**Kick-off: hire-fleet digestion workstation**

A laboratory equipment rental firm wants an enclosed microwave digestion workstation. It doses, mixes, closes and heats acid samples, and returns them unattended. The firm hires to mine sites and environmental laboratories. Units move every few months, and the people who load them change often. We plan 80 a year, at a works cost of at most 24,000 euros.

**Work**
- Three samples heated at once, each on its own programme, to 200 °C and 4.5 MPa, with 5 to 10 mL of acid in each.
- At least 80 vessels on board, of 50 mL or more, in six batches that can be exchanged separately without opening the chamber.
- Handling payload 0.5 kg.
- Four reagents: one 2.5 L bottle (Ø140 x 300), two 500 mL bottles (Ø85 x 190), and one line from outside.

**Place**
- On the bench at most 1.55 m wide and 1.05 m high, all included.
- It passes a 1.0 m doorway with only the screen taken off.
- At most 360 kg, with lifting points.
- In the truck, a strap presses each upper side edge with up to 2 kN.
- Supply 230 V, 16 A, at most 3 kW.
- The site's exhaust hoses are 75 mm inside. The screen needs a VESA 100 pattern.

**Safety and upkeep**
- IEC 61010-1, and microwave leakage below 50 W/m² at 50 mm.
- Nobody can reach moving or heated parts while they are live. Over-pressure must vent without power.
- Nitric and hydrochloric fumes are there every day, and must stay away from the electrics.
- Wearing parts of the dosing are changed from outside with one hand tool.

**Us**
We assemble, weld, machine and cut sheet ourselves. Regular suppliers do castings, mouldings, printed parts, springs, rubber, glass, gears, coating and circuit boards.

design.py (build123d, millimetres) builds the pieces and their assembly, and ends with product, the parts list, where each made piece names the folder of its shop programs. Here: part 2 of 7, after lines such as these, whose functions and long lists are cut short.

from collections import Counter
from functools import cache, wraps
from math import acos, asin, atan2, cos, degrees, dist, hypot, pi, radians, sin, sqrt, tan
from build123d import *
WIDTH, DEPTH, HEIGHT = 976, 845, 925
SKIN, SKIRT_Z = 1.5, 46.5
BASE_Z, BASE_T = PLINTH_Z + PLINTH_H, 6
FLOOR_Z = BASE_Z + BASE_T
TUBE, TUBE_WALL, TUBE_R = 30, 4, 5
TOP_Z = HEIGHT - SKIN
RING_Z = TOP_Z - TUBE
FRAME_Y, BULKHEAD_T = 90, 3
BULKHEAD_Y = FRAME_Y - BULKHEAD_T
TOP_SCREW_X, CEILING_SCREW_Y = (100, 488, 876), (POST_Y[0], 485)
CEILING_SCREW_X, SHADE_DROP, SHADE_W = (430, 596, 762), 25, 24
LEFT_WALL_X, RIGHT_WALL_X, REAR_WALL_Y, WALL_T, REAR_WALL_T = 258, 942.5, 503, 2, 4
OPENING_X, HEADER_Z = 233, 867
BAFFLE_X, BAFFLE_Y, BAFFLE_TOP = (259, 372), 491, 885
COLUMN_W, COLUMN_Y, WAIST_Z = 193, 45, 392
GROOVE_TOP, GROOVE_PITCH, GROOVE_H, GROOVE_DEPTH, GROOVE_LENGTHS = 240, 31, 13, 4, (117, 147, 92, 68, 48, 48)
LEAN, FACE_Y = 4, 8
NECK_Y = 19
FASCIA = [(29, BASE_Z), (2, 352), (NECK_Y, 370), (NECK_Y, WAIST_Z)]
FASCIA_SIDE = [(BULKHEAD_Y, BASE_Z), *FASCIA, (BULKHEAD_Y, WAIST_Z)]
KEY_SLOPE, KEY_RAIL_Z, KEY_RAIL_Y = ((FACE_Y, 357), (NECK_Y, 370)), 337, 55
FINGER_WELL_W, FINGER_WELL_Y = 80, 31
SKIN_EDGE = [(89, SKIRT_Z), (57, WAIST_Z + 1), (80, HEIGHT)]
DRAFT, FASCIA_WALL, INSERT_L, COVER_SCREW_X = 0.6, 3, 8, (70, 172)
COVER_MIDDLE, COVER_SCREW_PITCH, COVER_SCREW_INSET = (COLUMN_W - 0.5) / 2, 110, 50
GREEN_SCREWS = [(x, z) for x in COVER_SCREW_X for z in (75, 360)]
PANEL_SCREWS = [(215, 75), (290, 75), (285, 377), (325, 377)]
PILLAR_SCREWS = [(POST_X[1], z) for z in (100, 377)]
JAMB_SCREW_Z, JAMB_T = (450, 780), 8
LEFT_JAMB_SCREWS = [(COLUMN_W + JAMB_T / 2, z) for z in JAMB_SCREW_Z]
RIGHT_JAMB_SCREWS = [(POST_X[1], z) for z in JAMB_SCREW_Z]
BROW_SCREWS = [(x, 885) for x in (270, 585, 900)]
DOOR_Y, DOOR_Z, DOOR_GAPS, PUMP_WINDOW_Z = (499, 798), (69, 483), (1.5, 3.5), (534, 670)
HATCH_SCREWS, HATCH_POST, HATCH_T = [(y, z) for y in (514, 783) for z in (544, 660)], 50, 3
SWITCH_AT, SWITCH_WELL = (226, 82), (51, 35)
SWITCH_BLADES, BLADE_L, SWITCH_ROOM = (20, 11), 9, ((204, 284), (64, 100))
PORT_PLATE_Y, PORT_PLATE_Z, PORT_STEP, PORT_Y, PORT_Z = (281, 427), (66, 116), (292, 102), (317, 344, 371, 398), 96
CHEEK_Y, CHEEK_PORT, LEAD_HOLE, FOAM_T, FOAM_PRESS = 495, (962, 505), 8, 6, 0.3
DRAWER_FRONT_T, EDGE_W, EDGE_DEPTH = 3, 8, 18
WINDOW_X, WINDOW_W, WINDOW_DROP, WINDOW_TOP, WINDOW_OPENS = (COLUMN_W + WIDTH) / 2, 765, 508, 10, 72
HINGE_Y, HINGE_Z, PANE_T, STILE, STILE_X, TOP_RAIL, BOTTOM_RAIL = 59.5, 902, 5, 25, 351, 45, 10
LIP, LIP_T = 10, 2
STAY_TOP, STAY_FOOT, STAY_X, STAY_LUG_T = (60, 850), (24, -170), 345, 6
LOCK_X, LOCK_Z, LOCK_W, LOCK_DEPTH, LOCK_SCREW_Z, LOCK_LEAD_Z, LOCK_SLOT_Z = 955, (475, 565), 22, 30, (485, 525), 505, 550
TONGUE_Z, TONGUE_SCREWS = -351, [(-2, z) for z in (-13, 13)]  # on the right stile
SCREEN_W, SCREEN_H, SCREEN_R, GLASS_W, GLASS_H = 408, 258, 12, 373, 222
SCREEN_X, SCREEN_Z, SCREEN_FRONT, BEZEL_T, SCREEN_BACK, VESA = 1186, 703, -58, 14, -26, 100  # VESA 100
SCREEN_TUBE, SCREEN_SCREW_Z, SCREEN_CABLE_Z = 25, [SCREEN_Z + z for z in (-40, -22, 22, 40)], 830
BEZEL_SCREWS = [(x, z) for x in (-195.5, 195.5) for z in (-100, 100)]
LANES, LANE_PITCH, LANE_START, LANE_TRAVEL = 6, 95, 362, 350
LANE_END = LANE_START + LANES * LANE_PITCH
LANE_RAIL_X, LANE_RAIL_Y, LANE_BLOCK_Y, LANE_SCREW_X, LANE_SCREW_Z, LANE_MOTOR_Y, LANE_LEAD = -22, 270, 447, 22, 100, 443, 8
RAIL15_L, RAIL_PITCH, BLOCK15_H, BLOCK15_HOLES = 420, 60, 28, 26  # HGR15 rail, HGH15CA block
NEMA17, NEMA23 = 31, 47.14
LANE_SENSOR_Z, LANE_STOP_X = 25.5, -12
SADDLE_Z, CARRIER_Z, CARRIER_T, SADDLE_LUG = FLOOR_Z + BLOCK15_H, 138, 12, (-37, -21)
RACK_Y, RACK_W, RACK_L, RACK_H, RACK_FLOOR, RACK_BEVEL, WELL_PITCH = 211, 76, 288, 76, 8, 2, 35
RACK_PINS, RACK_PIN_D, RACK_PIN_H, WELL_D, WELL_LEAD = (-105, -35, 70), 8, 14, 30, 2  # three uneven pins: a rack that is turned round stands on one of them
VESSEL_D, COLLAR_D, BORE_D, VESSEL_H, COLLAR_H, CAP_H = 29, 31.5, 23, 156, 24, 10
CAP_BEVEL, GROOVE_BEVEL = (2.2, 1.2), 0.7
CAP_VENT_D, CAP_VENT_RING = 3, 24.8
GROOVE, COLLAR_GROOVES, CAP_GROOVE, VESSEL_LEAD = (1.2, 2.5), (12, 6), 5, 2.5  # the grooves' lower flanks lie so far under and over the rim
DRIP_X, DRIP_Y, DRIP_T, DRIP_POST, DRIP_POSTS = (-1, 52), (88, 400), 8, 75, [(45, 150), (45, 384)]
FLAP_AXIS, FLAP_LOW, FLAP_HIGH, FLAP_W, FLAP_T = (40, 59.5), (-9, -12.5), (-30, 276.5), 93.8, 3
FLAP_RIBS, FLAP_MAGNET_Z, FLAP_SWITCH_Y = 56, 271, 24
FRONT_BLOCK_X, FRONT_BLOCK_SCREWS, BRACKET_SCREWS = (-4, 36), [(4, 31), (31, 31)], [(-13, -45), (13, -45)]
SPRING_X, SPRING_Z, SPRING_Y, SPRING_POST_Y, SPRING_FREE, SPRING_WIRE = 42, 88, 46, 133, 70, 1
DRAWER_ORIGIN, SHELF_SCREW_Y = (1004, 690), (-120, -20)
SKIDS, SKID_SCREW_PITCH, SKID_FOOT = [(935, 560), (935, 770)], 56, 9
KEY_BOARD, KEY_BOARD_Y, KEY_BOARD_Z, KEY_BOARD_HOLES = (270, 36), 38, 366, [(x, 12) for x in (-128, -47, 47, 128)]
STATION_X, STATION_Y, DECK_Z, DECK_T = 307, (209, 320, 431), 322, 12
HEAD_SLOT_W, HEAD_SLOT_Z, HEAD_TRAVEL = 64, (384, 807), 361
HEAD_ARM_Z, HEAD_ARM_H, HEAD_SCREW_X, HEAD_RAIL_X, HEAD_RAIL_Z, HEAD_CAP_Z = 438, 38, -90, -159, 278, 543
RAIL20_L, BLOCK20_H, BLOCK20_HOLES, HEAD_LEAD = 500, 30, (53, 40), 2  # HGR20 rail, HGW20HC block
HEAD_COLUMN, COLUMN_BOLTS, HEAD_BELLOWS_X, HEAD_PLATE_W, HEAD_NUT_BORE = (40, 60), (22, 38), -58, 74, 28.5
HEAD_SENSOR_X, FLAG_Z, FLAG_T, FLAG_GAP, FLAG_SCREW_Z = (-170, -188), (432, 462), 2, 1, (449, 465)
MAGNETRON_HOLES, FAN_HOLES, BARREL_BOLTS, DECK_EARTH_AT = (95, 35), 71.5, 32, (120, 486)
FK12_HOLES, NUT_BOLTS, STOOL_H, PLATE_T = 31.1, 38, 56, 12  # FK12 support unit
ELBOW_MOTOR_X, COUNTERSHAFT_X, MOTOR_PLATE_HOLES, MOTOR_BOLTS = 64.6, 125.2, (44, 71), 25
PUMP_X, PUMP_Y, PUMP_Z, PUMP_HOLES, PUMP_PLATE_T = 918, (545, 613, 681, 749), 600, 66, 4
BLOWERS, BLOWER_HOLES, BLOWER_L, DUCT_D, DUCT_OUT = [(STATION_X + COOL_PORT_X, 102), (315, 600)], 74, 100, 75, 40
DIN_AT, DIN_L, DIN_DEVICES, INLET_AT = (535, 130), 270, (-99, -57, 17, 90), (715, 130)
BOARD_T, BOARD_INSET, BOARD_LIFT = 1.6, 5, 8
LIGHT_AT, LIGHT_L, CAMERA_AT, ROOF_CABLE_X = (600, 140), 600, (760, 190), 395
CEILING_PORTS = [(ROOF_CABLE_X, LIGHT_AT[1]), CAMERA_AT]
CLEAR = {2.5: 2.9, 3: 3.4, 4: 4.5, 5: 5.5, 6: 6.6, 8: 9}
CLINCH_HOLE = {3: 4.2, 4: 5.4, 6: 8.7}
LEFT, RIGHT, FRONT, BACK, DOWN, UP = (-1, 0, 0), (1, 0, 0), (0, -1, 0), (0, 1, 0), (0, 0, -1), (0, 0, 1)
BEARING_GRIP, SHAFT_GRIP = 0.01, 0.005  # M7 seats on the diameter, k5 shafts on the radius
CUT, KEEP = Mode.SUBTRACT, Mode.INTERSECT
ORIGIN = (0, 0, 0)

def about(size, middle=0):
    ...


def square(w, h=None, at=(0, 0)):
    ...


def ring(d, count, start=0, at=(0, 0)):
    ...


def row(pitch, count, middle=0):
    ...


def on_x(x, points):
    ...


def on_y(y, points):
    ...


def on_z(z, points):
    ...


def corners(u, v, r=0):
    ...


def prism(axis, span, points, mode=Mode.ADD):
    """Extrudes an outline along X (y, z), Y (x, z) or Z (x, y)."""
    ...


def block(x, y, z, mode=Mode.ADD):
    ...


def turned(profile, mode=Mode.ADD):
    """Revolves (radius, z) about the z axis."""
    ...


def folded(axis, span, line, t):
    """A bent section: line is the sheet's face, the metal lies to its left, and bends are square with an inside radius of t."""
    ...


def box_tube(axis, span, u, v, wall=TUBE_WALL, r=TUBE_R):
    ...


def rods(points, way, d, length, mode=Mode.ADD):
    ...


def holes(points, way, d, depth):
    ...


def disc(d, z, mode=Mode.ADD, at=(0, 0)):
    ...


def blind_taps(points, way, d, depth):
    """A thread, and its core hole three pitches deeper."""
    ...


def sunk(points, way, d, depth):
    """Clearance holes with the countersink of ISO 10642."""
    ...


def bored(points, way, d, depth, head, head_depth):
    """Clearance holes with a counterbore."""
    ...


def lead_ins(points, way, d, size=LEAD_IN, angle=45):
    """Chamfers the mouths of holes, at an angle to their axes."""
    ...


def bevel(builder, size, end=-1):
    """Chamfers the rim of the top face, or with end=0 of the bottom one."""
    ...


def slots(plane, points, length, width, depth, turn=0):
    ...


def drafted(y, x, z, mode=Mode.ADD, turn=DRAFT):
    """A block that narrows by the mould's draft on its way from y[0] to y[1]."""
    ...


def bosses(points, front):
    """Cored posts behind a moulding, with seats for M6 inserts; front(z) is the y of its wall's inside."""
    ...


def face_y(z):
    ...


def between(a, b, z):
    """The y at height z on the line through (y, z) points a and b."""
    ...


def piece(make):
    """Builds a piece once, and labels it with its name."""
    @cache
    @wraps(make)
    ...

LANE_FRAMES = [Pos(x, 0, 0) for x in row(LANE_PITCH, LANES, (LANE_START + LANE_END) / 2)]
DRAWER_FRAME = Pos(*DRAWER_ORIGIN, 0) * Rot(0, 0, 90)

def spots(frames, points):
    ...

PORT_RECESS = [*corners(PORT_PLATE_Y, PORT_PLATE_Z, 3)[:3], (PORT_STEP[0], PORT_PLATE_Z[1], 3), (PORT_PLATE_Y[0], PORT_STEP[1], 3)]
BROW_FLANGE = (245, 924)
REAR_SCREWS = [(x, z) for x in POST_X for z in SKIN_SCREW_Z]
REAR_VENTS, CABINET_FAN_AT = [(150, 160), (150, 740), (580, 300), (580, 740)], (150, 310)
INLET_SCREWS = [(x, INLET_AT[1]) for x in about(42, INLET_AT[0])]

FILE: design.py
@piece
def make_rear_skin():
    with BuildPart() as skin:
        block((2 * SKIN, WIDTH - 2 * SKIN), (DEPTH - SKIN, DEPTH), (BASE_Z + SKIN, TOP_Z))
        holes(on_y(DEPTH, REAR_SCREWS), FRONT, CLEAR[4], SKIN)
        holes(on_y(DEPTH, BLOWERS), FRONT, DUCT_D + 12, SKIN)
        holes(on_y(DEPTH, INLET_SCREWS), FRONT, CLINCH_HOLE[3], SKIN)
        prism("Y", (DEPTH - SKIN, DEPTH), corners(about(33, INLET_AT[0]), about(25, INLET_AT[1]), 2), CUT)
        slots(Plane.XZ.offset(-DEPTH), [(x, z) for x, middle in REAR_VENTS for z in row(14, 8, middle)], 150, 5, SKIN)
        slots(Plane.XZ.offset(-DEPTH), [(CABINET_FAN_AT[0], z) for z in row(8, 8, CABINET_FAN_AT[1])], 60, 5, SKIN)
        holes(on_y(DEPTH, square(FAN_HOLES, at=CABINET_FAN_AT)), FRONT, CLEAR[4], SKIN)
    return skin.part


LIGHT_SCREWS = [(x, LIGHT_AT[1]) for x in about(LIGHT_L - 14, LIGHT_AT[0])]
CAMERA_SCREWS = [(x, CAMERA_AT[1]) for x in about(44, CAMERA_AT[0])]
CEILING_SCREWS = [(x, y) for x in CEILING_SCREW_X for y in CEILING_SCREW_Y]
SHADE_SCREWS, SHADE_Z = CEILING_SCREWS[::2], RING_Z - 2 * SKIN - SHADE_DROP


@piece
def make_ceiling():
    with BuildPart() as ceiling:
        block((LEFT_WALL_X + 1, RIGHT_WALL_X - 1), (FRAME_Y + 1, BAFFLE_Y - 0.5), (RING_Z - SKIN, RING_Z))
        holes(on_z(RING_Z, CEILING_SCREWS), DOWN, CLEAR[4], SKIN)
        holes(on_z(RING_Z, LIGHT_SCREWS + CAMERA_SCREWS), DOWN, CLINCH_HOLE[3], SKIN)
        holes(on_z(RING_Z, CEILING_PORTS), DOWN, 14, SKIN)
    return ceiling.part


@piece
def make_light_shade():
    with BuildPart() as shade:
        block((LEFT_WALL_X + 2, RIGHT_WALL_X - 1), (FRAME_Y + 1, FRAME_Y + 1 + SHADE_W), (SHADE_Z, SHADE_Z + SKIN))
        holes(on_z(SHADE_Z, SHADE_SCREWS), UP, CLEAR[4], SKIN)
    return shade.part


@piece
def make_brow():
    front, span = round(face_y(HEIGHT)), (COLUMN_W + JAMB_T, WIDTH - JAMB_T)
    with BuildPart() as brow:
        folded("X", span, [(BULKHEAD_Y, 877), (BULKHEAD_Y, HEIGHT), (front, HEIGHT), (front, HEIGHT - 9)], SKIN)
        for x in ((span[0], BROW_FLANGE[0]), (BROW_FLANGE[1], span[1])):
            block(x, (SKIN_EDGE[2][0] - 0.5, BULKHEAD_Y), (HEADER_Z, HEIGHT), CUT)
        holes(on_y(BULKHEAD_Y, BROW_SCREWS), FRONT, CLEAR[3], SKIN)
    return brow.part


@piece
def make_pump_window():
    """A hatch that comes out through the skin's opening, for changing the pumps' tubes."""
    face = PUMP_X + HATCH_POST
    with BuildPart() as pane:
        prism("X", (face, face + HATCH_T), corners((DOOR_Y[0] + 1, DOOR_Y[1] - 1), (PUMP_WINDOW_Z[0] + 1, PUMP_WINDOW_Z[1] - 1), 3))
        holes(on_x(face, HATCH_SCREWS), RIGHT, 5, HATCH_T)
    return pane.part


@piece
def make_switch_well():
    w, h = SWITCH_WELL
    with BuildPart() as well:
        prism("X", (-2, 0), corners(about(w + 16), about(h + 12), 4))
        prism("X", (-8, 0), corners(about(w + 4), about(h + 4), 4))
        prism("X", (-6, 0), corners(about(w), about(h), 3), CUT)
        block((-8, 0), about(30.2), about(22.2), CUT)
    return well.part


@piece
def make_power_switch():
    with BuildPart() as switch:
        block((-19, 0), about(30), about(22))
        with Locations(*on_x(-19 - BLADE_L / 2, square(*SWITCH_BLADES))):
            Box(BLADE_L, 6.3, 0.8)
        prism("Z", about(8), [(-2.1, -15.6), (-2.1, 15.6), (-8, 14.9), (-8, -14.9)])
        prism("Z", about(25), [(0, -17), (2, -17), (2, -14), (7, -14), (3.5, 0), (3.5, 14), (2, 14), (2, 17), (0, 17)])
    return switch.part


@piece
def make_port_plate():
    face, (y0, y1), (z0, z1) = WIDTH - SKIN, PORT_PLATE_Y, PORT_PLATE_Z
    with BuildPart() as plate:
        prism("X", (face - 5, face), corners((y0 - 6, y1 + 6), (z0 - 6, z1 + 6), 4))
        prism("X", (face - 2, face), PORT_RECESS, CUT)
        prism("X", (face - 3.5, face), corners((y0, PORT_STEP[0]), (z0, PORT_STEP[1] - 2), 3), CUT)
        holes([(face, y, PORT_Z) for y in PORT_Y], LEFT, 14, 5)
    return plate.part


@piece
def make_port_grommet():
    with BuildPart() as grommet:
        turned([(2, -2), (10, -2), (10, 0), (7.1, 0), (7.1, 1.5), (2, 1.5)])
    return grommet.part


# ======== Front covers. The moulded ones part at the bulkhead and leave the mould toward the front

def column_block(z, inset, mode=Mode.ADD):
    """The shape of a cover of the left column, or what lies a depth inside it."""
    drafted((BULKHEAD_Y, COLUMN_Y + inset), (inset, COLUMN_W - 0.5 - inset), (z[0] + inset, z[1] - inset), mode)


@piece
def make_upper_cover():
    with BuildPart() as cover:
        folded("Z", (WAIST_Z - 0.5, HEIGHT), [(0, BULKHEAD_Y), (0, COLUMN_Y), (2 * COVER_MIDDLE, COLUMN_Y), (2 * COVER_MIDDLE, BULKHEAD_Y)], SKIN)
    return cover.part


@piece
def make_cover_end():
    """It closes the upper cover at the top and, turned over, at the bottom."""
    span, low = about(2 * (COVER_MIDDLE - SKIN)), -COVER_SCREW_INSET - 15
    with BuildPart() as end:
        folded("X", span, [(BULKHEAD_Y, low), (BULKHEAD_Y, 0), (COLUMN_Y + SKIN, 0)], WALL_T)
        prism("Z", (low, 0), corners(span, (COLUMN_Y + SKIN, FRAME_Y), SKIN), KEEP)
        holes([(x, BULKHEAD_Y, -COVER_SCREW_INSET) for x in about(COVER_SCREW_PITCH)], FRONT, CLINCH_HOLE[6], WALL_T)
    return end.part


def grooved_block(inset):
    z = (BASE_Z, WAIST_Z - 0.7)
    with BuildPart(mode=Mode.PRIVATE) as body:
        column_block(z, inset)
        for k, length in enumerate(GROOVE_LENGTHS):
            drafted((COLUMN_Y, BULKHEAD_Y), (-1, length + inset), about(GROOVE_H + 2 * inset, GROOVE_TOP - GROOVE_H / 2 - k * GROOVE_PITCH), CUT)
        column_block(z, inset + GROOVE_DEPTH)
    return body.part


@piece
def make_lower_cover():
    with BuildPart() as cover:
        add(grooved_block(0))
        add(grooved_block(FASCIA_WALL), mode=CUT)
        bosses(GREEN_SCREWS, lambda _: COLUMN_Y + FASCIA_WALL)
    return cover.part


def fascia_shell(x, screws, outer_wall=FASCIA_WALL):
    inner = [(FASCIA[0][0] + FASCIA_WALL, BASE_Z), (FASCIA[1][0] + FASCIA_WALL, FASCIA[1][1] - 1), (NECK_Y + FASCIA_WALL, FASCIA[2][1] - 1), (NECK_Y + FASCIA_WALL, WAIST_Z)]
    drafted((BULKHEAD_Y, 0), x, (BASE_Z, WAIST_Z))
    prism("X", x, FASCIA_SIDE, KEEP)
    with BuildPart(mode=Mode.PRIVATE) as inside:
        drafted((BULKHEAD_Y, 0), (x[0] + FASCIA_WALL, x[1] - outer_wall), (BASE_Z + FASCIA_WALL, WAIST_Z - FASCIA_WALL))
        prism("X", x, [(BULKHEAD_Y, BASE_Z), *inner, (BULKHEAD_Y, WAIST_Z)], KEEP)
    add(inside.part, mode=CUT)
    bosses(screws, lambda z: between(*inner[:2], z) if z < FASCIA[1][1] else inner[2][0])


GUARD_AT, GUARD_SCREWS, KEY_PORT = (250, 58), (-9, 9), (47, 370)
GUARD = Pos(GUARD_AT[0], BULKHEAD_Y, WAIST_Z) * Rot(DRAFT, 0, 0) * Pos(0, GUARD_AT[1] - BULKHEAD_Y, 0)


def fascia_panel_moulding():
    with BuildPart() as panel:
        fascia_shell((COLUMN_W, LANE_START), PANEL_SCREWS)
    return panel.part


@piece
def make_fascia_panel():
    plumb = tuple(Plane(GUARD).z_dir * -1)
    with BuildPart() as panel:
        add(fascia_panel_moulding())
        holes(spots([GUARD], [(x, 0, 0) for x in GUARD_SCREWS]), plumb, CLEAR[3], FASCIA_WALL + 1)
        holes(spots([GUARD], [(0, 19, 0)]), plumb, 9, FASCIA_WALL + 1)
        holes(on_x(LANE_START, [KEY_PORT]), LEFT, 12, 5)
    return panel.part


def skin_rebate():
    """The room that the right skin takes from the pillar."""
    foot, kink, _ = SKIN_EDGE
    with BuildPart(mode=Mode.PRIVATE) as rebate:
        drafted((kink[0] - 1, FRAME_Y), (WIDTH - SKIN - 0.8, WIDTH + 50), (0, HEIGHT), turn=-DRAFT)
        prism("X", (0, 2 * WIDTH), [(between(foot, kink, z) - 0.3, z) for z in (0, WAIST_Z + 50)] + [(FRAME_Y + 50, WAIST_Z + 50), (FRAME_Y + 50, 0)], KEEP)
    return rebate.part


@piece
def make_fascia_pillar():
    with BuildPart() as pillar:
        fascia_shell((LANE_END, WIDTH), PILLAR_SCREWS, 4)
        with BuildPart():
            drafted((BULKHEAD_Y, 0), (WIDTH - 5, WIDTH), (BASE_Z, WAIST_Z))
            prism("X", (0, WIDTH), [(NECK_Y + 1, FASCIA[2][1] + 1), (FACE_Y + 4, FASCIA[2][1] - 8), (FACE_Y, WAIST_Z - 6), (FACE_Y, WAIST_Z), (NECK_Y + 1, WAIST_Z)], KEEP)
        add(skin_rebate(), mode=CUT)
    return pillar.part


def heat_insert(d):
    with BuildPart() as insert:
        disc(d + 1, (-INSERT_L, 0))
        disc(d, (-INSERT_L, 0), CUT)
    return insert.part


KEY_TILT = degrees(acos((KEY_SLOPE[1][1] - KEY_SLOPE[0][1]) / dist(*KEY_SLOPE)))
KEY_PLACES = [frame * Pos(0, *[sum(c) / 2 for c in zip(*KEY_SLOPE)]) * Rot(90 - KEY_TILT, 0, 0) for frame in LANE_FRAMES]
KEY_SIZE = (93.6, 15, 3)
KEY_BOARD_X = about(3 * LANE_PITCH, (LANE_START + LANE_END) / 2)
KEY_BOARD_PLACES = [Pos(x, KEY_BOARD_Y, KEY_BOARD_Z) * Rot(90, 0, 0) for x in KEY_BOARD_X]
FLAP_SWITCHES = [frame * Pos(0, FLAP_SWITCH_Y, KEY_RAIL_Z + 3) for frame in LANE_FRAMES]


def flap_y(z):
    """The y of a shut flap's face, z above its hinge."""
    return between(FLAP_LOW, FLAP_HIGH, z)


@piece
def make_key_rail():
    stop = [(FLAP_AXIS[0] + flap_y(z - FLAP_AXIS[1]) + FLAP_T, z) for z in (KEY_RAIL_Z - 5, KEY_RAIL_Z + 1)]
    board_posts = spots(KEY_BOARD_PLACES, on_z(BOARD_T, KEY_BOARD_HOLES))
    with BuildPart() as rail:
        prism("X", (LANE_START - 1, LANE_END + 1), [(KEY_RAIL_Y, KEY_RAIL_Z), (9.5, KEY_RAIL_Z), *KEY_SLOPE, *FASCIA[3:], (KEY_RAIL_Y, WAIST_Z)])
        for x in ((COLUMN_W, LANE_START), (LANE_END, WIDTH)):
            drafted((BULKHEAD_Y, 0), x, (0, HEIGHT), CUT)
        drafted((BULKHEAD_Y, 0), (0, WIDTH), (0, WAIST_Z), KEEP)
        prism("X", (LANE_START, LANE_END), [*stop, (17, KEY_RAIL_Z + 1), (17, KEY_RAIL_Z - 5)])
        for frame in LANE_FRAMES:  # room for a flap's ribs and magnet
            block(about(FLAP_RIBS + 10, frame.position.X), (0, NECK_Y), (KEY_RAIL_Z - 5, KEY_RAIL_Z), CUT)
        prism("X", (LANE_START + 3, LANE_END - 3), [(KEY_RAIL_Y, KEY_RAIL_Z + 3), (12.5, KEY_RAIL_Z + 3), (11.5, 355), (NECK_Y + 3.5, 368), (NECK_Y + 3.5, WAIST_Z - 3), (KEY_RAIL_Y, WAIST_Z - 3)], CUT)
        for x in KEY_BOARD_X:  # room for the fingers behind the window's lip
            block(about(FINGER_WELL_W + 5, x), (NECK_Y + 1, FINGER_WELL_Y + 2.5), (KEY_SLOPE[1][1] - 2.5, WAIST_Z - 2))
            prism("Z", (KEY_SLOPE[1][1], WAIST_Z), corners(about(FINGER_WELL_W, x), (0, FINGER_WELL_Y), 3), CUT)
        rods(board_posts, FRONT, 7, KEY_BOARD_Y - BOARD_T - NECK_Y - 2)
        holes(board_posts, FRONT, 2.3, 10)
        holes(on_x(LANE_START - 1, [KEY_PORT]), RIGHT, 12, 4)
        holes(spots(FLAP_SWITCHES, [(x, 0, 0) for x in GUARD_SCREWS]), DOWN, CLEAR[3], 3)
        with Locations(*KEY_PLACES):
            Box(KEY_SIZE[0] + 0.4, KEY_SIZE[1] + 0.4, KEY_SIZE[2], mode=CUT)
            Box(70, 6, 12, mode=CUT)
    return rail.part


@piece
def make_key():
    with BuildPart() as key:
        prism("Z", about(KEY_SIZE[2]), corners(about(KEY_SIZE[0]), about(KEY_SIZE[1]), 0.5))
    return key.part


@piece
def make_key_contact():
    """It brings the board's touch electrode up to the key's back."""
    back = [tuple((KEY_PLACES[0] * Pos(0, y, -KEY_SIZE[2] / 2)).position)[1:] for y in about(4)]
    with BuildPart() as foam:
        prism("X", about(36), [*back, *[(KEY_BOARD_Y - BOARD_T, z) for z in about(6, KEY_BOARD_Z - 11)[::-1]]])
    return foam.part

def jamb(x, stop_x):
    low = WAIST_Z + 1.5
    prism("X", x, [(face_y(low), low), (BULKHEAD_Y, low), (BULKHEAD_Y, HEIGHT), (face_y(HEIGHT), HEIGHT)])
    shut = lambda z: HINGE_Y + (z - HINGE_Z) * tan(radians(LEAN)) + (STILE - 2 * PANE_T) / cos(radians(LEAN))
    for z, room in zip(JAMB_SCREW_Z, (0, 3)):
        prism("X", stop_x, [(shut(z - 15) + room, z - 15), (BULKHEAD_Y, z - 15), (BULKHEAD_Y, z + 15), (shut(z + 15) + room, z + 15)])


@piece
def make_left_jamb():
    with BuildPart() as post:
        jamb((COLUMN_W, COLUMN_W + JAMB_T), (COLUMN_W + 1, COLUMN_W + 26))
        holes(on_y(BULKHEAD_Y, LEFT_JAMB_SCREWS), FRONT, 2.8, 15)
    return post.part


@piece
def make_right_jamb():
    _, kink, high = SKIN_EDGE
    with BuildPart() as post:
        jamb((WIDTH - JAMB_T, WIDTH), (WIDTH - 26, WIDTH - 2))
        prism("X", (WIDTH - SKIN - 0.2, WIDTH), [(kink[0] - 0.3, kink[1]), (FRAME_Y, kink[1]), (FRAME_Y, HEIGHT), (high[0] - 0.3, HEIGHT)], CUT)
        block((WIDTH - JAMB_T, WIDTH), (high[0] - 0.3, FRAME_Y), (HEIGHT - 4, HEIGHT), CUT)
        holes(on_y(BULKHEAD_Y, RIGHT_JAMB_SCREWS), FRONT, 2.8, 15)
    return post.part


def flap_moulding():
    back, front = SPRING_Y - FLAP_AXIS[0], FLAP_HIGH[0]
    inner = lambda z: (flap_y(z) + 1, z)
    tip = FLAP_MAGNET_Z + 4  # here the ribs carry the carrier over the magnet
    ribs = [(about(FLAP_RIBS), 3, [inner(12), (back, 20), (back, 56), (18, 73, 4), (18, 87, 4), (flap_y(tip) + FLAP_T + 8, tip, 2), inner(tip + 1)]),
            (about(2 * SPRING_X), 3, [inner(11), (back, 16), (back, 56), inner(266)]),
            ((FRONT_BLOCK_X[0] - 2.3, FRONT_BLOCK_X[1] + 2.3), 4.6, [inner(-8), (back, -7, 5), (back, 7, 5), inner(9)])]
    with BuildPart() as flap:
        prism("X", about(FLAP_W), [FLAP_LOW, (FLAP_LOW[0] + FLAP_T, FLAP_LOW[1]), (FLAP_HIGH[0] + FLAP_T, FLAP_HIGH[1]), FLAP_HIGH])
        for places, t, profile in ribs:
            with BuildPart():
                for x in places:
                    drafted((front, 20), about(t, x), (FLAP_LOW[1], FLAP_HIGH[1]))
                prism("X", about(FLAP_W), profile, KEEP)
    return flap.part


@piece
def make_flap():
    with BuildPart() as flap:
        add(flap_moulding())
        holes([(-FLAP_W / 2, 0, 0)], RIGHT, 4.3, FLAP_W)
        holes([(SPRING_X - 2, SPRING_Y - FLAP_AXIS[0] - 3, SPRING_Z - FLAP_AXIS[1])], RIGHT, 2.5, 4)
    return flap.part


# ======== Window. Its origin is the middle of the hinge line.

STILE_Y = (-2 * PANE_T, STILE - 2 * PANE_T)


@piece
def make_pane():
    with BuildPart() as pane:
        prism("Y", (STILE_Y[0] - PANE_T, STILE_Y[0]), corners(about(WINDOW_W), (-WINDOW_DROP, WINDOW_TOP), 2))
    return pane.part


@piece
def make_stile():
    with BuildPart() as stile:
        box_tube("Z", (-WINDOW_DROP, WINDOW_TOP), about(STILE), STILE_Y, 2, 2.5)
        holes([(-STILE / 2, 0, 0)], RIGHT, 7.98, STILE)
        holes([(x, STILE_Y[1], TONGUE_Z + z) for x, z in TONGUE_SCREWS], FRONT, 2.8, 2)
    return stile.part


@piece
def make_window_head():
    with BuildPart() as rail:
        box_tube("X", about(2 * STILE_X), STILE_Y, (WINDOW_TOP - TOP_RAIL, WINDOW_TOP), 2, 2.5)
    return rail.part


@piece
def make_window_sill():
    with BuildPart() as rail:
        box_tube("X", about(2 * STILE_X), STILE_Y, (-WINDOW_DROP, BOTTOM_RAIL - WINDOW_DROP), 2, 2.5)
    return rail.part


@piece
def make_window_lip():
    """The pull under the sill."""
    with BuildPart() as angle:
        prism("X", about(WINDOW_W), [(0, 0), (LIP, 0), (LIP, LIP_T), (LIP_T, LIP_T), (LIP_T, LIP), (0, LIP)])
    return angle.part


@piece
def make_window_lug():
    with BuildPart() as lug:
        prism("X", about(STAY_LUG_T), corners((-26, 7), about(14), 3))
        holes([(-STAY_LUG_T / 2, 0, 0)], RIGHT, 5, STAY_LUG_T)
    return lug.part


def stay_foot(angle):
    """Where the gas spring's rod is pinned, (y, z), with the window opened by angle."""
    a = radians(LEAN + angle)
    return (HINGE_Y + STAY_FOOT[0] * cos(a) + STAY_FOOT[1] * sin(a), HINGE_Z - STAY_FOOT[0] * sin(a) + STAY_FOOT[1] * cos(a))


STAY_SHUT, STAY_OPEN = (dist(STAY_TOP, stay_foot(a)) for a in (0, WINDOW_OPENS))
STAY_BORE = (-88, -18)


@piece
def make_gas_spring():
    with BuildPart() as tube:
        turned([(0, -5), (2.5, -5), (2.5, -14), (6, -16), (6, -92), (2.05, -92), (2.05, STAY_BORE[0]), (4.5, STAY_BORE[0]), (4.5, STAY_BORE[1]), (0, STAY_BORE[1])])
        rods([(-3, 0, 0)], RIGHT, 13, 6)
        holes([(-3, 0, 0)], RIGHT, 6.1, 6)
    return tube.part


@piece
def make_gas_spring_rod():
    piston = STAY_OPEN + STAY_BORE[0]
    with BuildPart() as rod:
        turned([(0, 5), (2, 5), (2, piston), (4.45, piston), (4.45, piston + 5), (0, piston + 5)])
        rods([(-3, 0, 0)], RIGHT, 13, 6)
        holes([(-3, 0, 0)], RIGHT, 6.1, 6)
    return rod.part


@piece
def make_stay_screw():
    with BuildPart() as screw:
        turned([(0, -6), (2.5, -6), (2.5, 0), (3, 0), (3, 6.4), (5, 6.4), (5, 10.9), (0, 10.9)])
        prism("Z", (8.4, 10.9), ring(3.5, 6), CUT)
    return screw.part


@cache
def coded_switch(hole, depth):
    with BuildPart() as switch:
        prism("Z", (0, 11), corners(about(26), about(18), 2))
        holes([(x, 0, 0) for x in GUARD_SCREWS], UP, hole, depth)
    return switch.part


@piece
def make_guard_lock():
    """A spring holds its bolt in the tongue, and its solenoid draws it; the bolt isn't drawn."""
    front = BULKHEAD_Y - LOCK_DEPTH
    with BuildPart() as lock:
        prism("Y", (front, BULKHEAD_Y), corners(about(LOCK_W, LOCK_X), LOCK_Z, 2))
        rods([(LOCK_X, BULKHEAD_Y, LOCK_LEAD_Z)], BACK, LEAD_HOLE, BULKHEAD_T + TUBE_WALL + 1)
        block(about(5, LOCK_X), (front, front + 20), about(18, LOCK_SLOT_Z), CUT)
        holes([(LOCK_X, front, z) for z in LOCK_SCREW_Z], BACK, CLEAR[4], LOCK_DEPTH)
    return lock.part


@piece
def make_lock_tongue():
    blade = about(2, LOCK_X - WINDOW_X - STILE_X - STILE / 2)
    with BuildPart() as tongue:
        prism("Y", (0, 2), corners(about(STILE - 5), about(40), 2))
        prism("X", blade, [(2, -6), (24, -6, 3), (24, 6, 3), (2, 6)])
        block(blade, (14, 20), about(6), CUT)
        holes(on_y(0, TONGUE_SCREWS), BACK, 3.9, 2)
    return tongue.part


@piece
def make_switch_magnet():
    with BuildPart() as magnet:
        prism("Y", (0, 6), corners(about(26), about(8), 2))
    return magnet.part


# ======== Screen. Its origin is the middle of the tilt axis.

@piece
def make_screen_bezel():
    back = SCREEN_FRONT + BEZEL_T
    with BuildPart() as bezel:
        prism("Y", (SCREEN_FRONT, back), corners(about(SCREEN_W), about(SCREEN_H), SCREEN_R))
        chamfer(bezel.faces().sort_by(Axis.Y)[0].edges(), 1.5)
        prism("Y", (SCREEN_FRONT, back), corners(about(GLASS_W), about(GLASS_H), 2), CUT)
        block(about(GLASS_W), (SCREEN_FRONT + 1.5, SCREEN_FRONT + 3), (-GLASS_H / 2, 9 - GLASS_H / 2))
        block(about(GLASS_W + 9), (SCREEN_FRONT + 3, back), about(GLASS_H + 9), CUT)
        holes(on_y(back, BEZEL_SCREWS), FRONT, 2.3, 10)
    return bezel.part


@piece
def make_display():
    with BuildPart() as display:
        block(about(GLASS_W + 8.4), (SCREEN_FRONT + 3, SCREEN_FRONT + BEZEL_T), about(GLASS_H + 8.4))
    return display.part


COMPUTER_SCREWS = square(84, 50, (-120, 0))


@piece
def make_screen_back():
    front = SCREEN_FRONT + BEZEL_T
    with BuildPart() as shell:
        prism("Y", (front, SCREEN_BACK), corners(about(SCREEN_W - 1), about(SCREEN_H - 1), SCREEN_R))
        fillet(shell.faces().sort_by(Axis.Y)[-1].edges(), 5)
        prism("Y", (front, SCREEN_BACK - 2.5), corners(about(SCREEN_W - 8), about(SCREEN_H - 8), SCREEN_R - 3), CUT)
        rods(on_y(front, BEZEL_SCREWS), BACK, 13, 16)
        rods(on_y(front, square(VESA)), BACK, 12, 16)
        rods(on_y(SCREEN_BACK - 1, COMPUTER_SCREWS), FRONT, 7, 8)
        holes(on_y(front, BEZEL_SCREWS), BACK, 3.3, 18)
        holes(on_y(front + 3, BEZEL_SCREWS), BACK, 7, 16)
        holes(on_y(SCREEN_BACK, square(VESA)), FRONT, 5, INSERT_L + 3)
        holes(on_y(SCREEN_BACK - 9, COMPUTER_SCREWS), BACK, 2.3, 8)
        holes([(85, SCREEN_BACK, 0)], FRONT, 18, 3)
    return shell.part


@piece
def make_panel_computer():
    with BuildPart() as computer:
        prism("Y", (SCREEN_BACK - 11, SCREEN_BACK - 9), corners(about(100, -120), about(72), 3))
        block(about(60, -120), (SCREEN_BACK - 16, SCREEN_BACK - 4), about(60))
        holes(on_y(SCREEN_BACK - 11, COMPUTER_SCREWS), BACK, 3.2, 2)
    return computer.part


CLAMP_T, PINCH_Y, TILT_PIN_R, SCREEN_TILT = 12, 19, (10, 20), 15
TILT_SLOT = round(2 * (TILT_PIN_R[1] - 0.4) * sin(radians(SCREEN_TILT)) + 4, 1)


@piece
def make_screen_clamp():
    foot = SCREEN_BACK + 6
    with BuildPart() as clamp:
        prism("X", about(CLAMP_T), [(SCREEN_BACK, -58), (foot, -58), (foot, -22, 6), (12, -19, 6), (12, -10, 2), (25, -10, 2), (25, 10, 2), (12, 10, 2), (12, 19, 6), (foot, 22, 6), (foot, 58), (SCREEN_BACK, 58)])
        holes([(-CLAMP_T / 2, 0, 0)], RIGHT, SCREEN_TUBE + 0.04, CLAMP_T)
        block(about(CLAMP_T), (0, 25), about(3.2), CUT)
        holes([(0, SCREEN_BACK, z) for z in about(VESA)], BACK, CLEAR[4], 6)
        holes([(0, PINCH_Y, 10)], DOWN, CLEAR[5], 10)
        holes([(0, PINCH_Y, 0)], DOWN, 5, 10)
        slots(Plane.XZ.offset(-SCREEN_BACK), [(0, 0)], TILT_SLOT, 4.2, 17, 90)
    return clamp.part


@piece
def make_screen_flange():
    with BuildPart() as flange:
        prism("X", (0, 5), corners(about(32), about(96), 5))
        holes([(0, 0, z - SCREEN_Z) for z in SCREEN_SCREW_Z], RIGHT, CLEAR[4], 5)
        holes([ORIGIN], RIGHT, 16, 5)
    return flange.part


SCREEN_ARM_L = SCREEN_X + VESA / 2 + 10 - WIDTH - 5


@piece
def make_screen_arm():
    with BuildPart() as tube:
        rods([ORIGIN], RIGHT, SCREEN_TUBE, SCREEN_ARM_L)
        holes([ORIGIN], RIGHT, SCREEN_TUBE - 5, SCREEN_ARM_L)
        holes([(x - WIDTH - 5, 0, 0) for x in about(VESA, SCREEN_X)], FRONT, 3.98, SCREEN_TUBE)
    return tube.part


# ======== Bought motion parts, to catalogue sizes

@cache
def bearing_rings(bore, outside, width):
    """The inner and the outer ring of a sealed ball bearing."""
    race = bore + 0.32 * (outside - bore)
    with BuildPart() as inner:
        disc(race, (0, width))
        disc(bore, (0, width), CUT)
    with BuildPart() as outer:
        disc(outside, (0, width))
        disc(race + 0.5, (0, width), CUT)
    return inner.part, outer.part


@cache
def guide_rail(w, h, length, d, head, head_depth):
    with BuildPart() as rail:
        block(about(w), about(length), (0, h))
        for x in about(w):
            block(about(3, x), about(length), (h - 6, h - 3), CUT)
        bored([(0, y, h) for y in row(RAIL_PITCH, length // RAIL_PITCH)], DOWN, d, h, head, head_depth)
    return rail.part


@cache
def guide_block(rail_w, rail_h, w, length, h, pattern, d, depth):
    with BuildPart() as runner:
        prism("Y", about(length), corners(about(w), (4.5, h), 1))
        block(about(rail_w + 0.1), about(length), (0, rail_h + 0.05), CUT)
        for x in about(rail_w):
            block(about(2.9, x), about(length), (rail_h - 5.95, rail_h - 3.05))
        holes(on_z(h, square(*pattern)), DOWN, d, depth)
    return runner.part


def rail15():
    return guide_rail(15, 15, RAIL15_L, 4, 7.5, 5.3)


def block15():
    return guide_block(15, 15, 34, 61, BLOCK15_H, (BLOCK15_HOLES,), 4, 5.5)


@cache
def frame57_motor(length):
    with BuildPart() as motor:
        prism("Z", (-length, 0), corners(about(57), about(57), 3))
        for x, y in square(57):
            block(about(21, x), about(21, y), (-length, -5), CUT)
        disc(38.1, (0, 1.6))
        disc(8.2, (-3, 2), CUT)
        disc(30.4, (3 - length, -3), CUT)
        holes(on_z(0, square(NEMA23)), DOWN, 5.2, 5)
    return motor.part


@cache
def motor_rotor(d, length, shaft, out, flat=0):
    """A rotor that lies under the motor's face, and its shaft."""
    with BuildPart() as rotor:
        disc(d, (3.2 - length, -3.2))
        disc(shaft, (-4, out))
        if flat:
            block((shaft / 2 - flat, shaft), about(shaft), (2.5, out), CUT)
    return rotor.part


@cache
def flat_motor(length):
    with BuildPart() as motor:
        disc(60, (-length, 0))
        disc(14, (0, 2))
        disc(6.2, (-3, 2), CUT)
        disc(18.4, (3 - length, -3), CUT)
        holes(on_z(0, ring(MOTOR_BOLTS, 3, 60)), DOWN, 3, 6)
    return motor.part


@piece
def make_screw_support():
    with BuildPart() as housing:
        disc(54, (0, 10))
        block(about(44), about(44), (0, 10), KEEP)
        disc(36, (-17, 0))
        disc(19.2, (-17, 10), CUT)
        disc(28.2, (-13.1, 3.1), CUT)
        bored(on_z(10, square(FK12_HOLES)), DOWN, 4, 10, 7.6, 4)
    return housing.part


@piece
def make_support_sleeve():
    with BuildPart() as sleeve:
        turned([(6, 10), (9.5, 10), (9.5, 3), (14, 3), (14, -13), (9.5, -13), (9.5, -17.3), (10.5, -17.3), (10.5, -30), (6, -30)])
    return sleeve.part


@cache
def lift_screw(length):
    with BuildPart() as screw:
        turned([(0, -45), (5, -45), (5, -30), (6, -30), (6, 10), (7.95, 10), (7.95, length - 4), (7.3, length - 4), (7.3, length), (5, length), (5, length + 9), (0, length + 9)])
    return screw.part


NUT_HOLES = ring(NUT_BOLTS, 2, 22.5) + ring(NUT_BOLTS, 2, -22.5)


@cache
def flanged_nut():
    with BuildPart() as nut:
        disc(48, (0, 10))
        block(about(48), about(40), (0, 10), KEEP)
        disc(28, (-32, 0))
        disc(16, (-32, 10), CUT)
        holes(on_z(0, NUT_HOLES), UP, CLEAR[5], 10)
    return nut.part


@piece
def make_coupling():
    with BuildPart() as coupling:
        disc(25, (-62, -32))
        disc(10, (-46, -32), CUT)
        disc(8, (-62, -46), CUT)
    return coupling.part


@cache
def rubber_buffer(height):
    with BuildPart() as buffer:
        turned([(0, -8), (2, -8), (2, 0), (7.5, 0), (7.5, height, 1), (0, height)])
    return buffer.part


SENSOR_L, LANE_SENSOR_OUT = 50, 16


@cache
def proximity_switch():
    with BuildPart() as switch:
        disc(8, (-SENSOR_L, 0))
    return switch.part


@cache
def bellows(width, length, pleats):
    """A flat pleated cover with an end plate at the bottom and at the top."""
    step = (length - 2) / (2 * pleats)
    cloth = 0.4 * hypot(8, step) / step
    zigzag = [((4.8 - cloth / 2) * (-1) ** k, 1 + k * step) for k in range(2 * pleats + 1)]
    face, back = ([(side * 5, 0), (side * 5, 1), *[(y + side * cloth / 2, z) for y, z in zigzag], (side * 5, length - 1), (side * 5, length)] for side in (1, -1))
    with BuildPart() as cover:
        prism("X", about(width), face + back[::-1])
    return cover.part


@cache
def pin(d, length):
    with BuildPart() as dowel:
        turned([(0, 0), (0.4 * d, 0), (d / 2, d / 10), (d / 2, length - d / 10), (0.4 * d, length), (0, length)])
    return dowel.part


@cache
def sleeve(outside, bore, length):
    with BuildPart() as tube:
        disc(outside, (0, length))
        disc(bore, (0, length), CUT)
    return tube.part


@cache
def o_ring(bore, cord):
    with BuildPart() as seal:
        Torus((bore + cord) / 2, cord / 2)
    return seal.part


@cache
def spacer_post(length):
    """A hexagon post M4, with a stud below and a thread above."""
    with BuildPart() as post:
        prism("Z", (0, length), ring(7 / cos(radians(30)), 6))
        disc(4, (-5, 0))
        disc(4, (length - 10, length), CUT)
    return post.part


@cache
def screw_body(kind, d, length):
    """A screw, with its origin under the head; a countersunk one has it on top."""
    r, head = d / 2, {2.5: 4.5, 3: 5.5, 4: 7, 5: 8.5, 6: 10, 8: 13}.get(d, 0) / 2
    top = {"ISO4762": [(r, 0), (head, 0), (head, 0.9 * d), (0.9 * head, d), (0, d)],
           "ISO7380": [(r, 0), (0.95 * d, 0), (0.95 * d, 0.08 * d), (0.86 * d, 0.22 * d), (0.39 * d, 0.55 * d), (0, 0.55 * d)],
           "ISO10642": [(r, -0.62 * d), (1.12 * d, 0), (0, 0)],
           "TAPPING": [(r, 0), (0.95 * d, 0), (0.95 * d, 0.48 * d), (0.63 * d, 0.83 * d), (0, 0.83 * d)]}[kind]
    tip = [(0, -length), (0.1 * d, -length), (r, 0.8 * d - length)] if kind == "TAPPING" else [(0, -length), (0.38 * d, -length), (r, 0.12 * d - length)]
    with BuildPart() as screw:
        turned(tip + top)
        prism("Z", (top[-1][1] - 0.4 * d, top[-1][1]), ring(0.72 * d, 6), CUT)
    return screw.part


def hex_nut(d):
    """ISO 4032; the M8 is a thin nut, ISO 8675."""
    flats, height = {3: (5.5, 2.4), 4: (7, 3.2), 6: (10, 5.2), 8: (13, 4)}[d]
    across, chamfer = flats / cos(radians(30)), 0.14 * height
    with BuildPart() as nut:
        turned([(d / 2, 0), (flats / 2, 0), (across / 2, chamfer), (across / 2, height - chamfer), (flats / 2, height), (d / 2, height)])
        prism("Z", (0, height), ring(across, 6), KEEP)
    return nut.part


def clinch_nut(d):
    outside, height = {3: (6.3, 1.5), 4: (7.9, 2), 6: (11, 4)}[d]
    with BuildPart() as nut:
        turned([(d / 2, -0.9), (CLINCH_HOLE[d] / 2, -0.9), (CLINCH_HOLE[d] / 2, 0), (outside / 2, 0), (outside / 2, height), (d / 2, height)])
    return nut.part


def clinch_stud(d, length):
    with BuildPart() as stud:
        turned([(0, 0), (d / 2, 0), (d / 2, length - 0.12 * d), (0.38 * d, length), (0, length)])
    return stud.part


def set_screw(d, length):
    with BuildPart() as screw:
        turned([(0, -length), (0.39 * d, -length), (d / 2, 0.12 * d - length), (d / 2, 0), (0, 0)])
        prism("Z", (-0.5 * d, 0), ring(0.58 * d, 6), CUT)
    return screw.part


# ======== Rack lanes

NUT_SEAT = (LANE_SCREW_X - LANE_RAIL_X, LANE_SCREW_Z - SADDLE_Z)
CARRIER_BOLTS = about(26)
DRIP_Z = FLOOR_Z + DRIP_POST


@piece
def make_saddle():
    h, (front, back) = CARRIER_Z - SADDLE_Z, SADDLE_LUG
    nut_screws = [(NUT_SEAT[0], back, z) for z in about(16, NUT_SEAT[1])]
    with BuildPart() as saddle:
        prism("Z", (0, h), [(-19, front, 2), (58, front, 2), (58, back, 2), (19, back, 9.5), (19, 21, 2), (-19, 21, 2)])
        block((19, 58), (front, 21), (DRIP_Z - 1 - SADDLE_Z, h), CUT)  # the lug runs under the drip tray
        bored(on_z(h, square(BLOCK15_HOLES)), DOWN, 4, h, 8.5, h - 10)
        blind_taps([(0, y, h) for y in CARRIER_BOLTS], DOWN, 6, 13)
        holes([(NUT_SEAT[0], back, NUT_SEAT[1])], FRONT, 10.3, back - front)
        blind_taps(nut_screws, FRONT, 3, 8)
    return saddle.part


CARRIER_SCREWS = [(LANE_RAIL_X, LANE_BLOCK_Y - RACK_Y + y) for y in CARRIER_BOLTS]


@piece
def make_carrier():
    half, nose, tail = RACK_W / 2, -RACK_L / 2 - 1, LANE_BLOCK_Y - RACK_Y + 21
    with BuildPart() as carrier:
        prism("Z", (0, CARRIER_T), [(-half, nose, 8), (half, nose, 8), (half, -nose, 8), (LANE_RAIL_X + 16, tail - 60, 20), (LANE_RAIL_X + 16, tail, 3), (-half, tail, 3)])
        bored(on_z(CARRIER_T, CARRIER_SCREWS), DOWN, 6, CARRIER_T, 11, 6.5)
        holes([(0, y, 0) for y in RACK_PINS], UP, 5.98, CARRIER_T)
        holes([(0, y, 0) for y in SHELF_SCREW_Y], UP, 5, CARRIER_T)
    return carrier.part


@piece
def make_rack_pin():
    with BuildPart() as locator:
        turned([(0, -10), (2.5, -10), (3, -9.5), (3, 0), (RACK_PIN_D / 2, 0), (RACK_PIN_D / 2, 8), (1, RACK_PIN_H), (0, RACK_PIN_H)])
    return locator.part


@piece
def make_drip_tray():
    """It covers the lane's screw and the gap to the next rack, and holds more than a vessel does."""
    (x0, x1), (y0, y1) = ((low + 2.5, high - 2.5) for low, high in (DRIP_X, DRIP_Y))
    (x, front), (_, back) = DRIP_POSTS
    with BuildPart() as tray:
        prism("Z", (0, DRIP_T), corners(DRIP_X, DRIP_Y, 3))
        prism("Z", (2, DRIP_T), [(x0, y0, 5.5), (x1, y0, 5.5), (x1, front - 8, 5.5), (x - 7, front - 8, 3), (x - 7, front + 8, 3), (x1, front + 8, 5.5),
                                 (x1, back - 8, 5.5), (x - 7, back - 8, 3), (x - 7, y1, 5.5), (x0, y1, 5.5)], CUT)
        sunk(on_z(DRIP_T, DRIP_POSTS), DOWN, 4, DRIP_T)
    return tray.part


@piece
def make_front_block():
    low, bush = FLOOR_Z - FLAP_AXIS[1], LANE_SCREW_Z - FLAP_AXIS[1]
    with BuildPart() as bracket:
        prism("X", FRONT_BLOCK_X, [(low, low, 5), (38, low), (38, -low, 1), (20, -low, 5.5), (20, bush + 10, 1), (12, bush + 10, 1), (12, -low, 5.5), (low, -low, 5)])
        holes([(FRONT_BLOCK_X[0], 0, 0)], RIGHT, 3.98, FRONT_BLOCK_X[1] - FRONT_BLOCK_X[0])
        holes([(LANE_SCREW_X, 12, bush)], BACK, 9.98, 8)
        holes(on_z(low, FRONT_BLOCK_SCREWS), UP, CLEAR[4], -2 * low)
    return bracket.part


@piece
def make_motor_bracket():
    low = FLOOR_Z - LANE_SCREW_Z
    with BuildPart() as bracket:
        folded("X", about(44), [(-53, low), (0, low), (0, 37)], 3)
        holes([ORIGIN], FRONT, 22.6, 3)
        holes(on_y(0, square(NEMA17)), FRONT, CLEAR[3], 3)
        holes([(0, 0, LANE_SENSOR_Z)], FRONT, 8, 3)
        holes([(LANE_STOP_X, 0, LANE_SENSOR_Z)], FRONT, 3, 3)
        holes(on_z(low, BRACKET_SCREWS), UP, CLEAR[4], 3)
    return bracket.part


@piece
def make_lane_stop():
    """It takes the saddle half a millimetre before the home sensor would."""
    top = LANE_SENSOR_OUT - 3 + 0.5
    with BuildPart() as stop:
        prism("Z", (0, top), ring(5.8, 6))
        disc(3, (-3, 0))
    return stop.part


@piece
def make_lane_motor():
    with BuildPart() as motor:
        prism("Z", (-40, 0), corners(about(42), about(42), 4))
        disc(22, (0, 2))
        disc(8.2, (-3, 2), CUT)
        disc(22.4, (-37, -3), CUT)
        holes(on_z(0, square(NEMA17)), DOWN, 3, 4.5)
    return motor.part


@piece
def make_lane_nut():
    with BuildPart() as nut:
        turned([(4.05, 3.5), (11, 3.5), (11, 0), (5.1, 0), (5.1, -11.5), (4.05, -11.5)])
        holes([(0, y, 0) for y in about(16)], UP, CLEAR[3], 3.5)
    return nut.part


SPRING_L = SPRING_POST_Y - 2.5 - SPRING_Y


@piece
def make_flap_spring():
    with BuildPart() as spring:
        disc(8, (0, SPRING_L))
        disc(8 - 2 * SPRING_WIRE, (0, SPRING_L), CUT)
    return spring.part


@piece
def make_spring_post():
    with BuildPart() as post:
        turned([(0, -5), (2.5, -5), (2.5, 0), (4, 0), (4, 4), (2.5, 4), (2.5, 40), (0, 40)])
        holes([(0, -3, SPRING_Z - FLOOR_Z)], BACK, 2, 6)
    return post.part


WELLS = [(x, y) for x in row(WELL_PITCH, 2) for y in row(WELL_PITCH, 8)]


@piece
def make_rack():
    with BuildPart() as rack:
        prism("Z", (0, RACK_H - 6), corners(about(RACK_W), about(RACK_L), 8))
        bevel(rack, RACK_BEVEL, 0)
        prism("Z", (RACK_H - 6, RACK_H), corners(about(RACK_W + 2), about(RACK_L + 22), 6))
        holes(on_z(RACK_H, WELLS), DOWN, WELL_D, RACK_H - RACK_FLOOR)
        lead_ins(on_z(RACK_H, WELLS), DOWN, WELL_D, WELL_LEAD)
        holes([(0, y, 0) for y in RACK_PINS], UP, RACK_PIN_D + 0.4, RACK_PIN_H + 1)
        lead_ins([(0, y, 0) for y in RACK_PINS], UP, RACK_PIN_D + 0.4, 3.8)
    return rack.part


def grip_groove(r, z):
    """The corners of a groove for the fingers' pins, from its lower flank up."""
    return [(r, z - GROOVE_BEVEL), (r - GROOVE_BEVEL, z), (r - GROOVE[0], z), (r - GROOVE[0], z + GROOVE[1]), (r, z + GROOVE[1])]


@piece
def make_vessel():
    """The cone under its collar seals in the choke."""
    body, collar, bore, top = VESSEL_D / 2, COLLAR_D / 2, BORE_D / 2, VESSEL_H
    grooves = [p for depth in COLLAR_GROOVES for p in grip_groove(collar, top - depth)]
    with BuildPart() as vessel:
        turned([(0, 0), (body - VESSEL_LEAD, 0), (body, VESSEL_LEAD), (body, top - COLLAR_H - collar + body), (collar, top - COLLAR_H), *grooves, (collar, top), (bore + 0.5, top),
                (bore, top - 0.5), (bore, 11), (0, 11 - bore / tan(radians(59)))])
    return vessel.part


CAP_D = COLLAR_D - 0.2


@piece
def make_cap():
    plug, r = BORE_D / 2 - 0.1, CAP_D / 2
    with BuildPart() as cap:
        turned([(0, -8), (plug - 1, -8), (plug, -7), (plug, 0), (r, 0), *grip_groove(r, CAP_GROOVE), (r, CAP_H - CAP_BEVEL[1]), (r - CAP_BEVEL[0], CAP_H), (0, CAP_H)])
        holes(on_z(-8, ring(CAP_VENT_RING, 3)), UP, CAP_VENT_D, 7)
    return cap.part


# ======== Reagent drawer behind its front

SHELF_Z, SHELF_X, SHELF_Y = CARRIER_Z + CARRIER_T, (780, WIDTH - DRAWER_FRONT_T), (510, 787)
TRAY_AT, BOTTLES = (877, sum(SHELF_Y) / 2), [(877, 592), (833, 730), (921, 730)]


def drawer_rim(inset):
    return corners((DOOR_Y[0] + 1 + inset, DOOR_Y[1] - 1 - inset), (DOOR_Z[0] + DOOR_GAPS[0] + inset, DOOR_Z[1] - DOOR_GAPS[1] - inset), 1.5)


@piece
def make_drawer_front():
    with BuildPart() as front:
        prism("X", (SHELF_X[1], WIDTH), drawer_rim(0))
    return front.part


@piece
def make_safety_edge():
    """It goes into the skin's opening ahead of the front. A finger in the gap opens its contacts, and it gives way while the drawer stops."""
    x = (SHELF_X[1] - EDGE_DEPTH, SHELF_X[1])
    with BuildPart() as edge:
        prism("X", x, drawer_rim(0.5))
        prism("X", x, drawer_rim(0.5 + EDGE_W), CUT)
    return edge.part


@piece
def make_drawer_shelf():
    with BuildPart() as shelf:
        folded("X", SHELF_X, [(SHELF_Y[0], SHELF_Z + 90), (SHELF_Y[0], SHELF_Z), (SHELF_Y[1], SHELF_Z), (SHELF_Y[1], SHELF_Z + 90)], WALL_T)
        holes(spots([DRAWER_FRAME], [(0, RACK_Y + y, SHELF_Z) for y in SHELF_SCREW_Y]), UP, CLEAR[5], WALL_T)
    return shelf.part


@piece
def make_drawer_skid():
    """Its ramp picks up the sagging shelf, and carries it before the front meets its opening."""
    top, toe = SHELF_Z - FLOOR_Z - 0.2, SKID_SCREW_PITCH / 2 + 7
    with BuildPart() as skid:
        prism("Y", about(15), [(-toe, 0), (toe, 0), (toe, SKID_FOOT), (18, SKID_FOOT, 5.5), (18, top - 4), (0, top, 20), (-18, top, 2), (-18, SKID_FOOT, 5.5), (-toe, SKID_FOOT)])
        holes([(x, 0, 0) for x in about(SKID_SCREW_PITCH)], UP, CLEAR[4], SKID_FOOT)
    return skid.part


@piece
def make_spill_tray():
    with BuildPart() as tray:
        prism("Z", (0, 90), corners(about(186), about(268), 12))
        prism("Z", (6, 90), corners(about(182), about(264), 10), CUT)
        prism("Z", (0, 4), corners(about(172), about(254), 8), CUT)
    return tray.part


@cache
def bottle(d, h):
    r = d / 2
    with BuildPart() as flask:
        turned([(0, 0), (r, 0, 8), (r, h - 30 - r / 2, 15), (20, h - 30), (24, h - 25), (24, h), (4, h), (4, h - 32), (18, h - 32), (r - 2, h - 32 - r / 2, 12), (r - 2, 3, 6), (0, 3)])
    return flask.part

# ======== Digestion stations below the deck and behind the wall

COLUMN_X = HEAD_RAIL_X - HEAD_COLUMN[0] / 2
COLUMN_HOLES = square(*COLUMN_BOLTS, at=(COLUMN_X, 0))
COLUMN_TOP_HOLES = [(COLUMN_X, y) for y in about(COLUMN_BOLTS[1])]
HEAD_BLOCK_Z = HEAD_ARM_Z + HEAD_ARM_H / 2
FLAG_Y, FLAG_SCREW_X = -HEAD_PLATE_W / 2, HEAD_RAIL_X + BLOCK20_H + 6
SHUT_Z = FLAG_Z[0] - HEAD_TRAVEL + 13  # the flag trips the two lower switches 6 before the head's hot height, and covers them from 2 before it to the end of the stroke
HEAD_SENSORS = {"upper sensor": (HEAD_SENSOR_X[1], FLAG_Z[1] - 6), "guard sensor": (HEAD_SENSOR_X[1], SHUT_Z), "lower sensor": (HEAD_SENSOR_X[0], SHUT_Z)}
SKIRT_D, GUIDE_BORE, FLANGE_SEAT, FLANGE_TOP = 50, 50.2, 62, -3
STATIONS = [Pos(STATION_X, y, DECK_Z) for y in STATION_Y]


def support_seat(points, z):
    """The seat of an FK12 unit in a plate with its top at z, and the threads for the motor under it."""
    holes(on_z(z, points), DOWN, 36.05, PLATE_T)
    holes(on_z(z, [p for at in points for p in square(FK12_HOLES, at=at)]), DOWN, 4, PLATE_T)
    holes(on_z(z, [p for at in points for p in square(NEMA23, at=at)]), DOWN, 5, PLATE_T)


def tail_seat(at):
    """The seat of a 6000 bearing, from under a cap plate."""
    disc(26 - BEARING_GRIP, (0, 8), CUT, at)
    lead_ins([(*at, 0)], UP, 26 - BEARING_GRIP)
    disc(21, (0, PLATE_T), CUT, at)
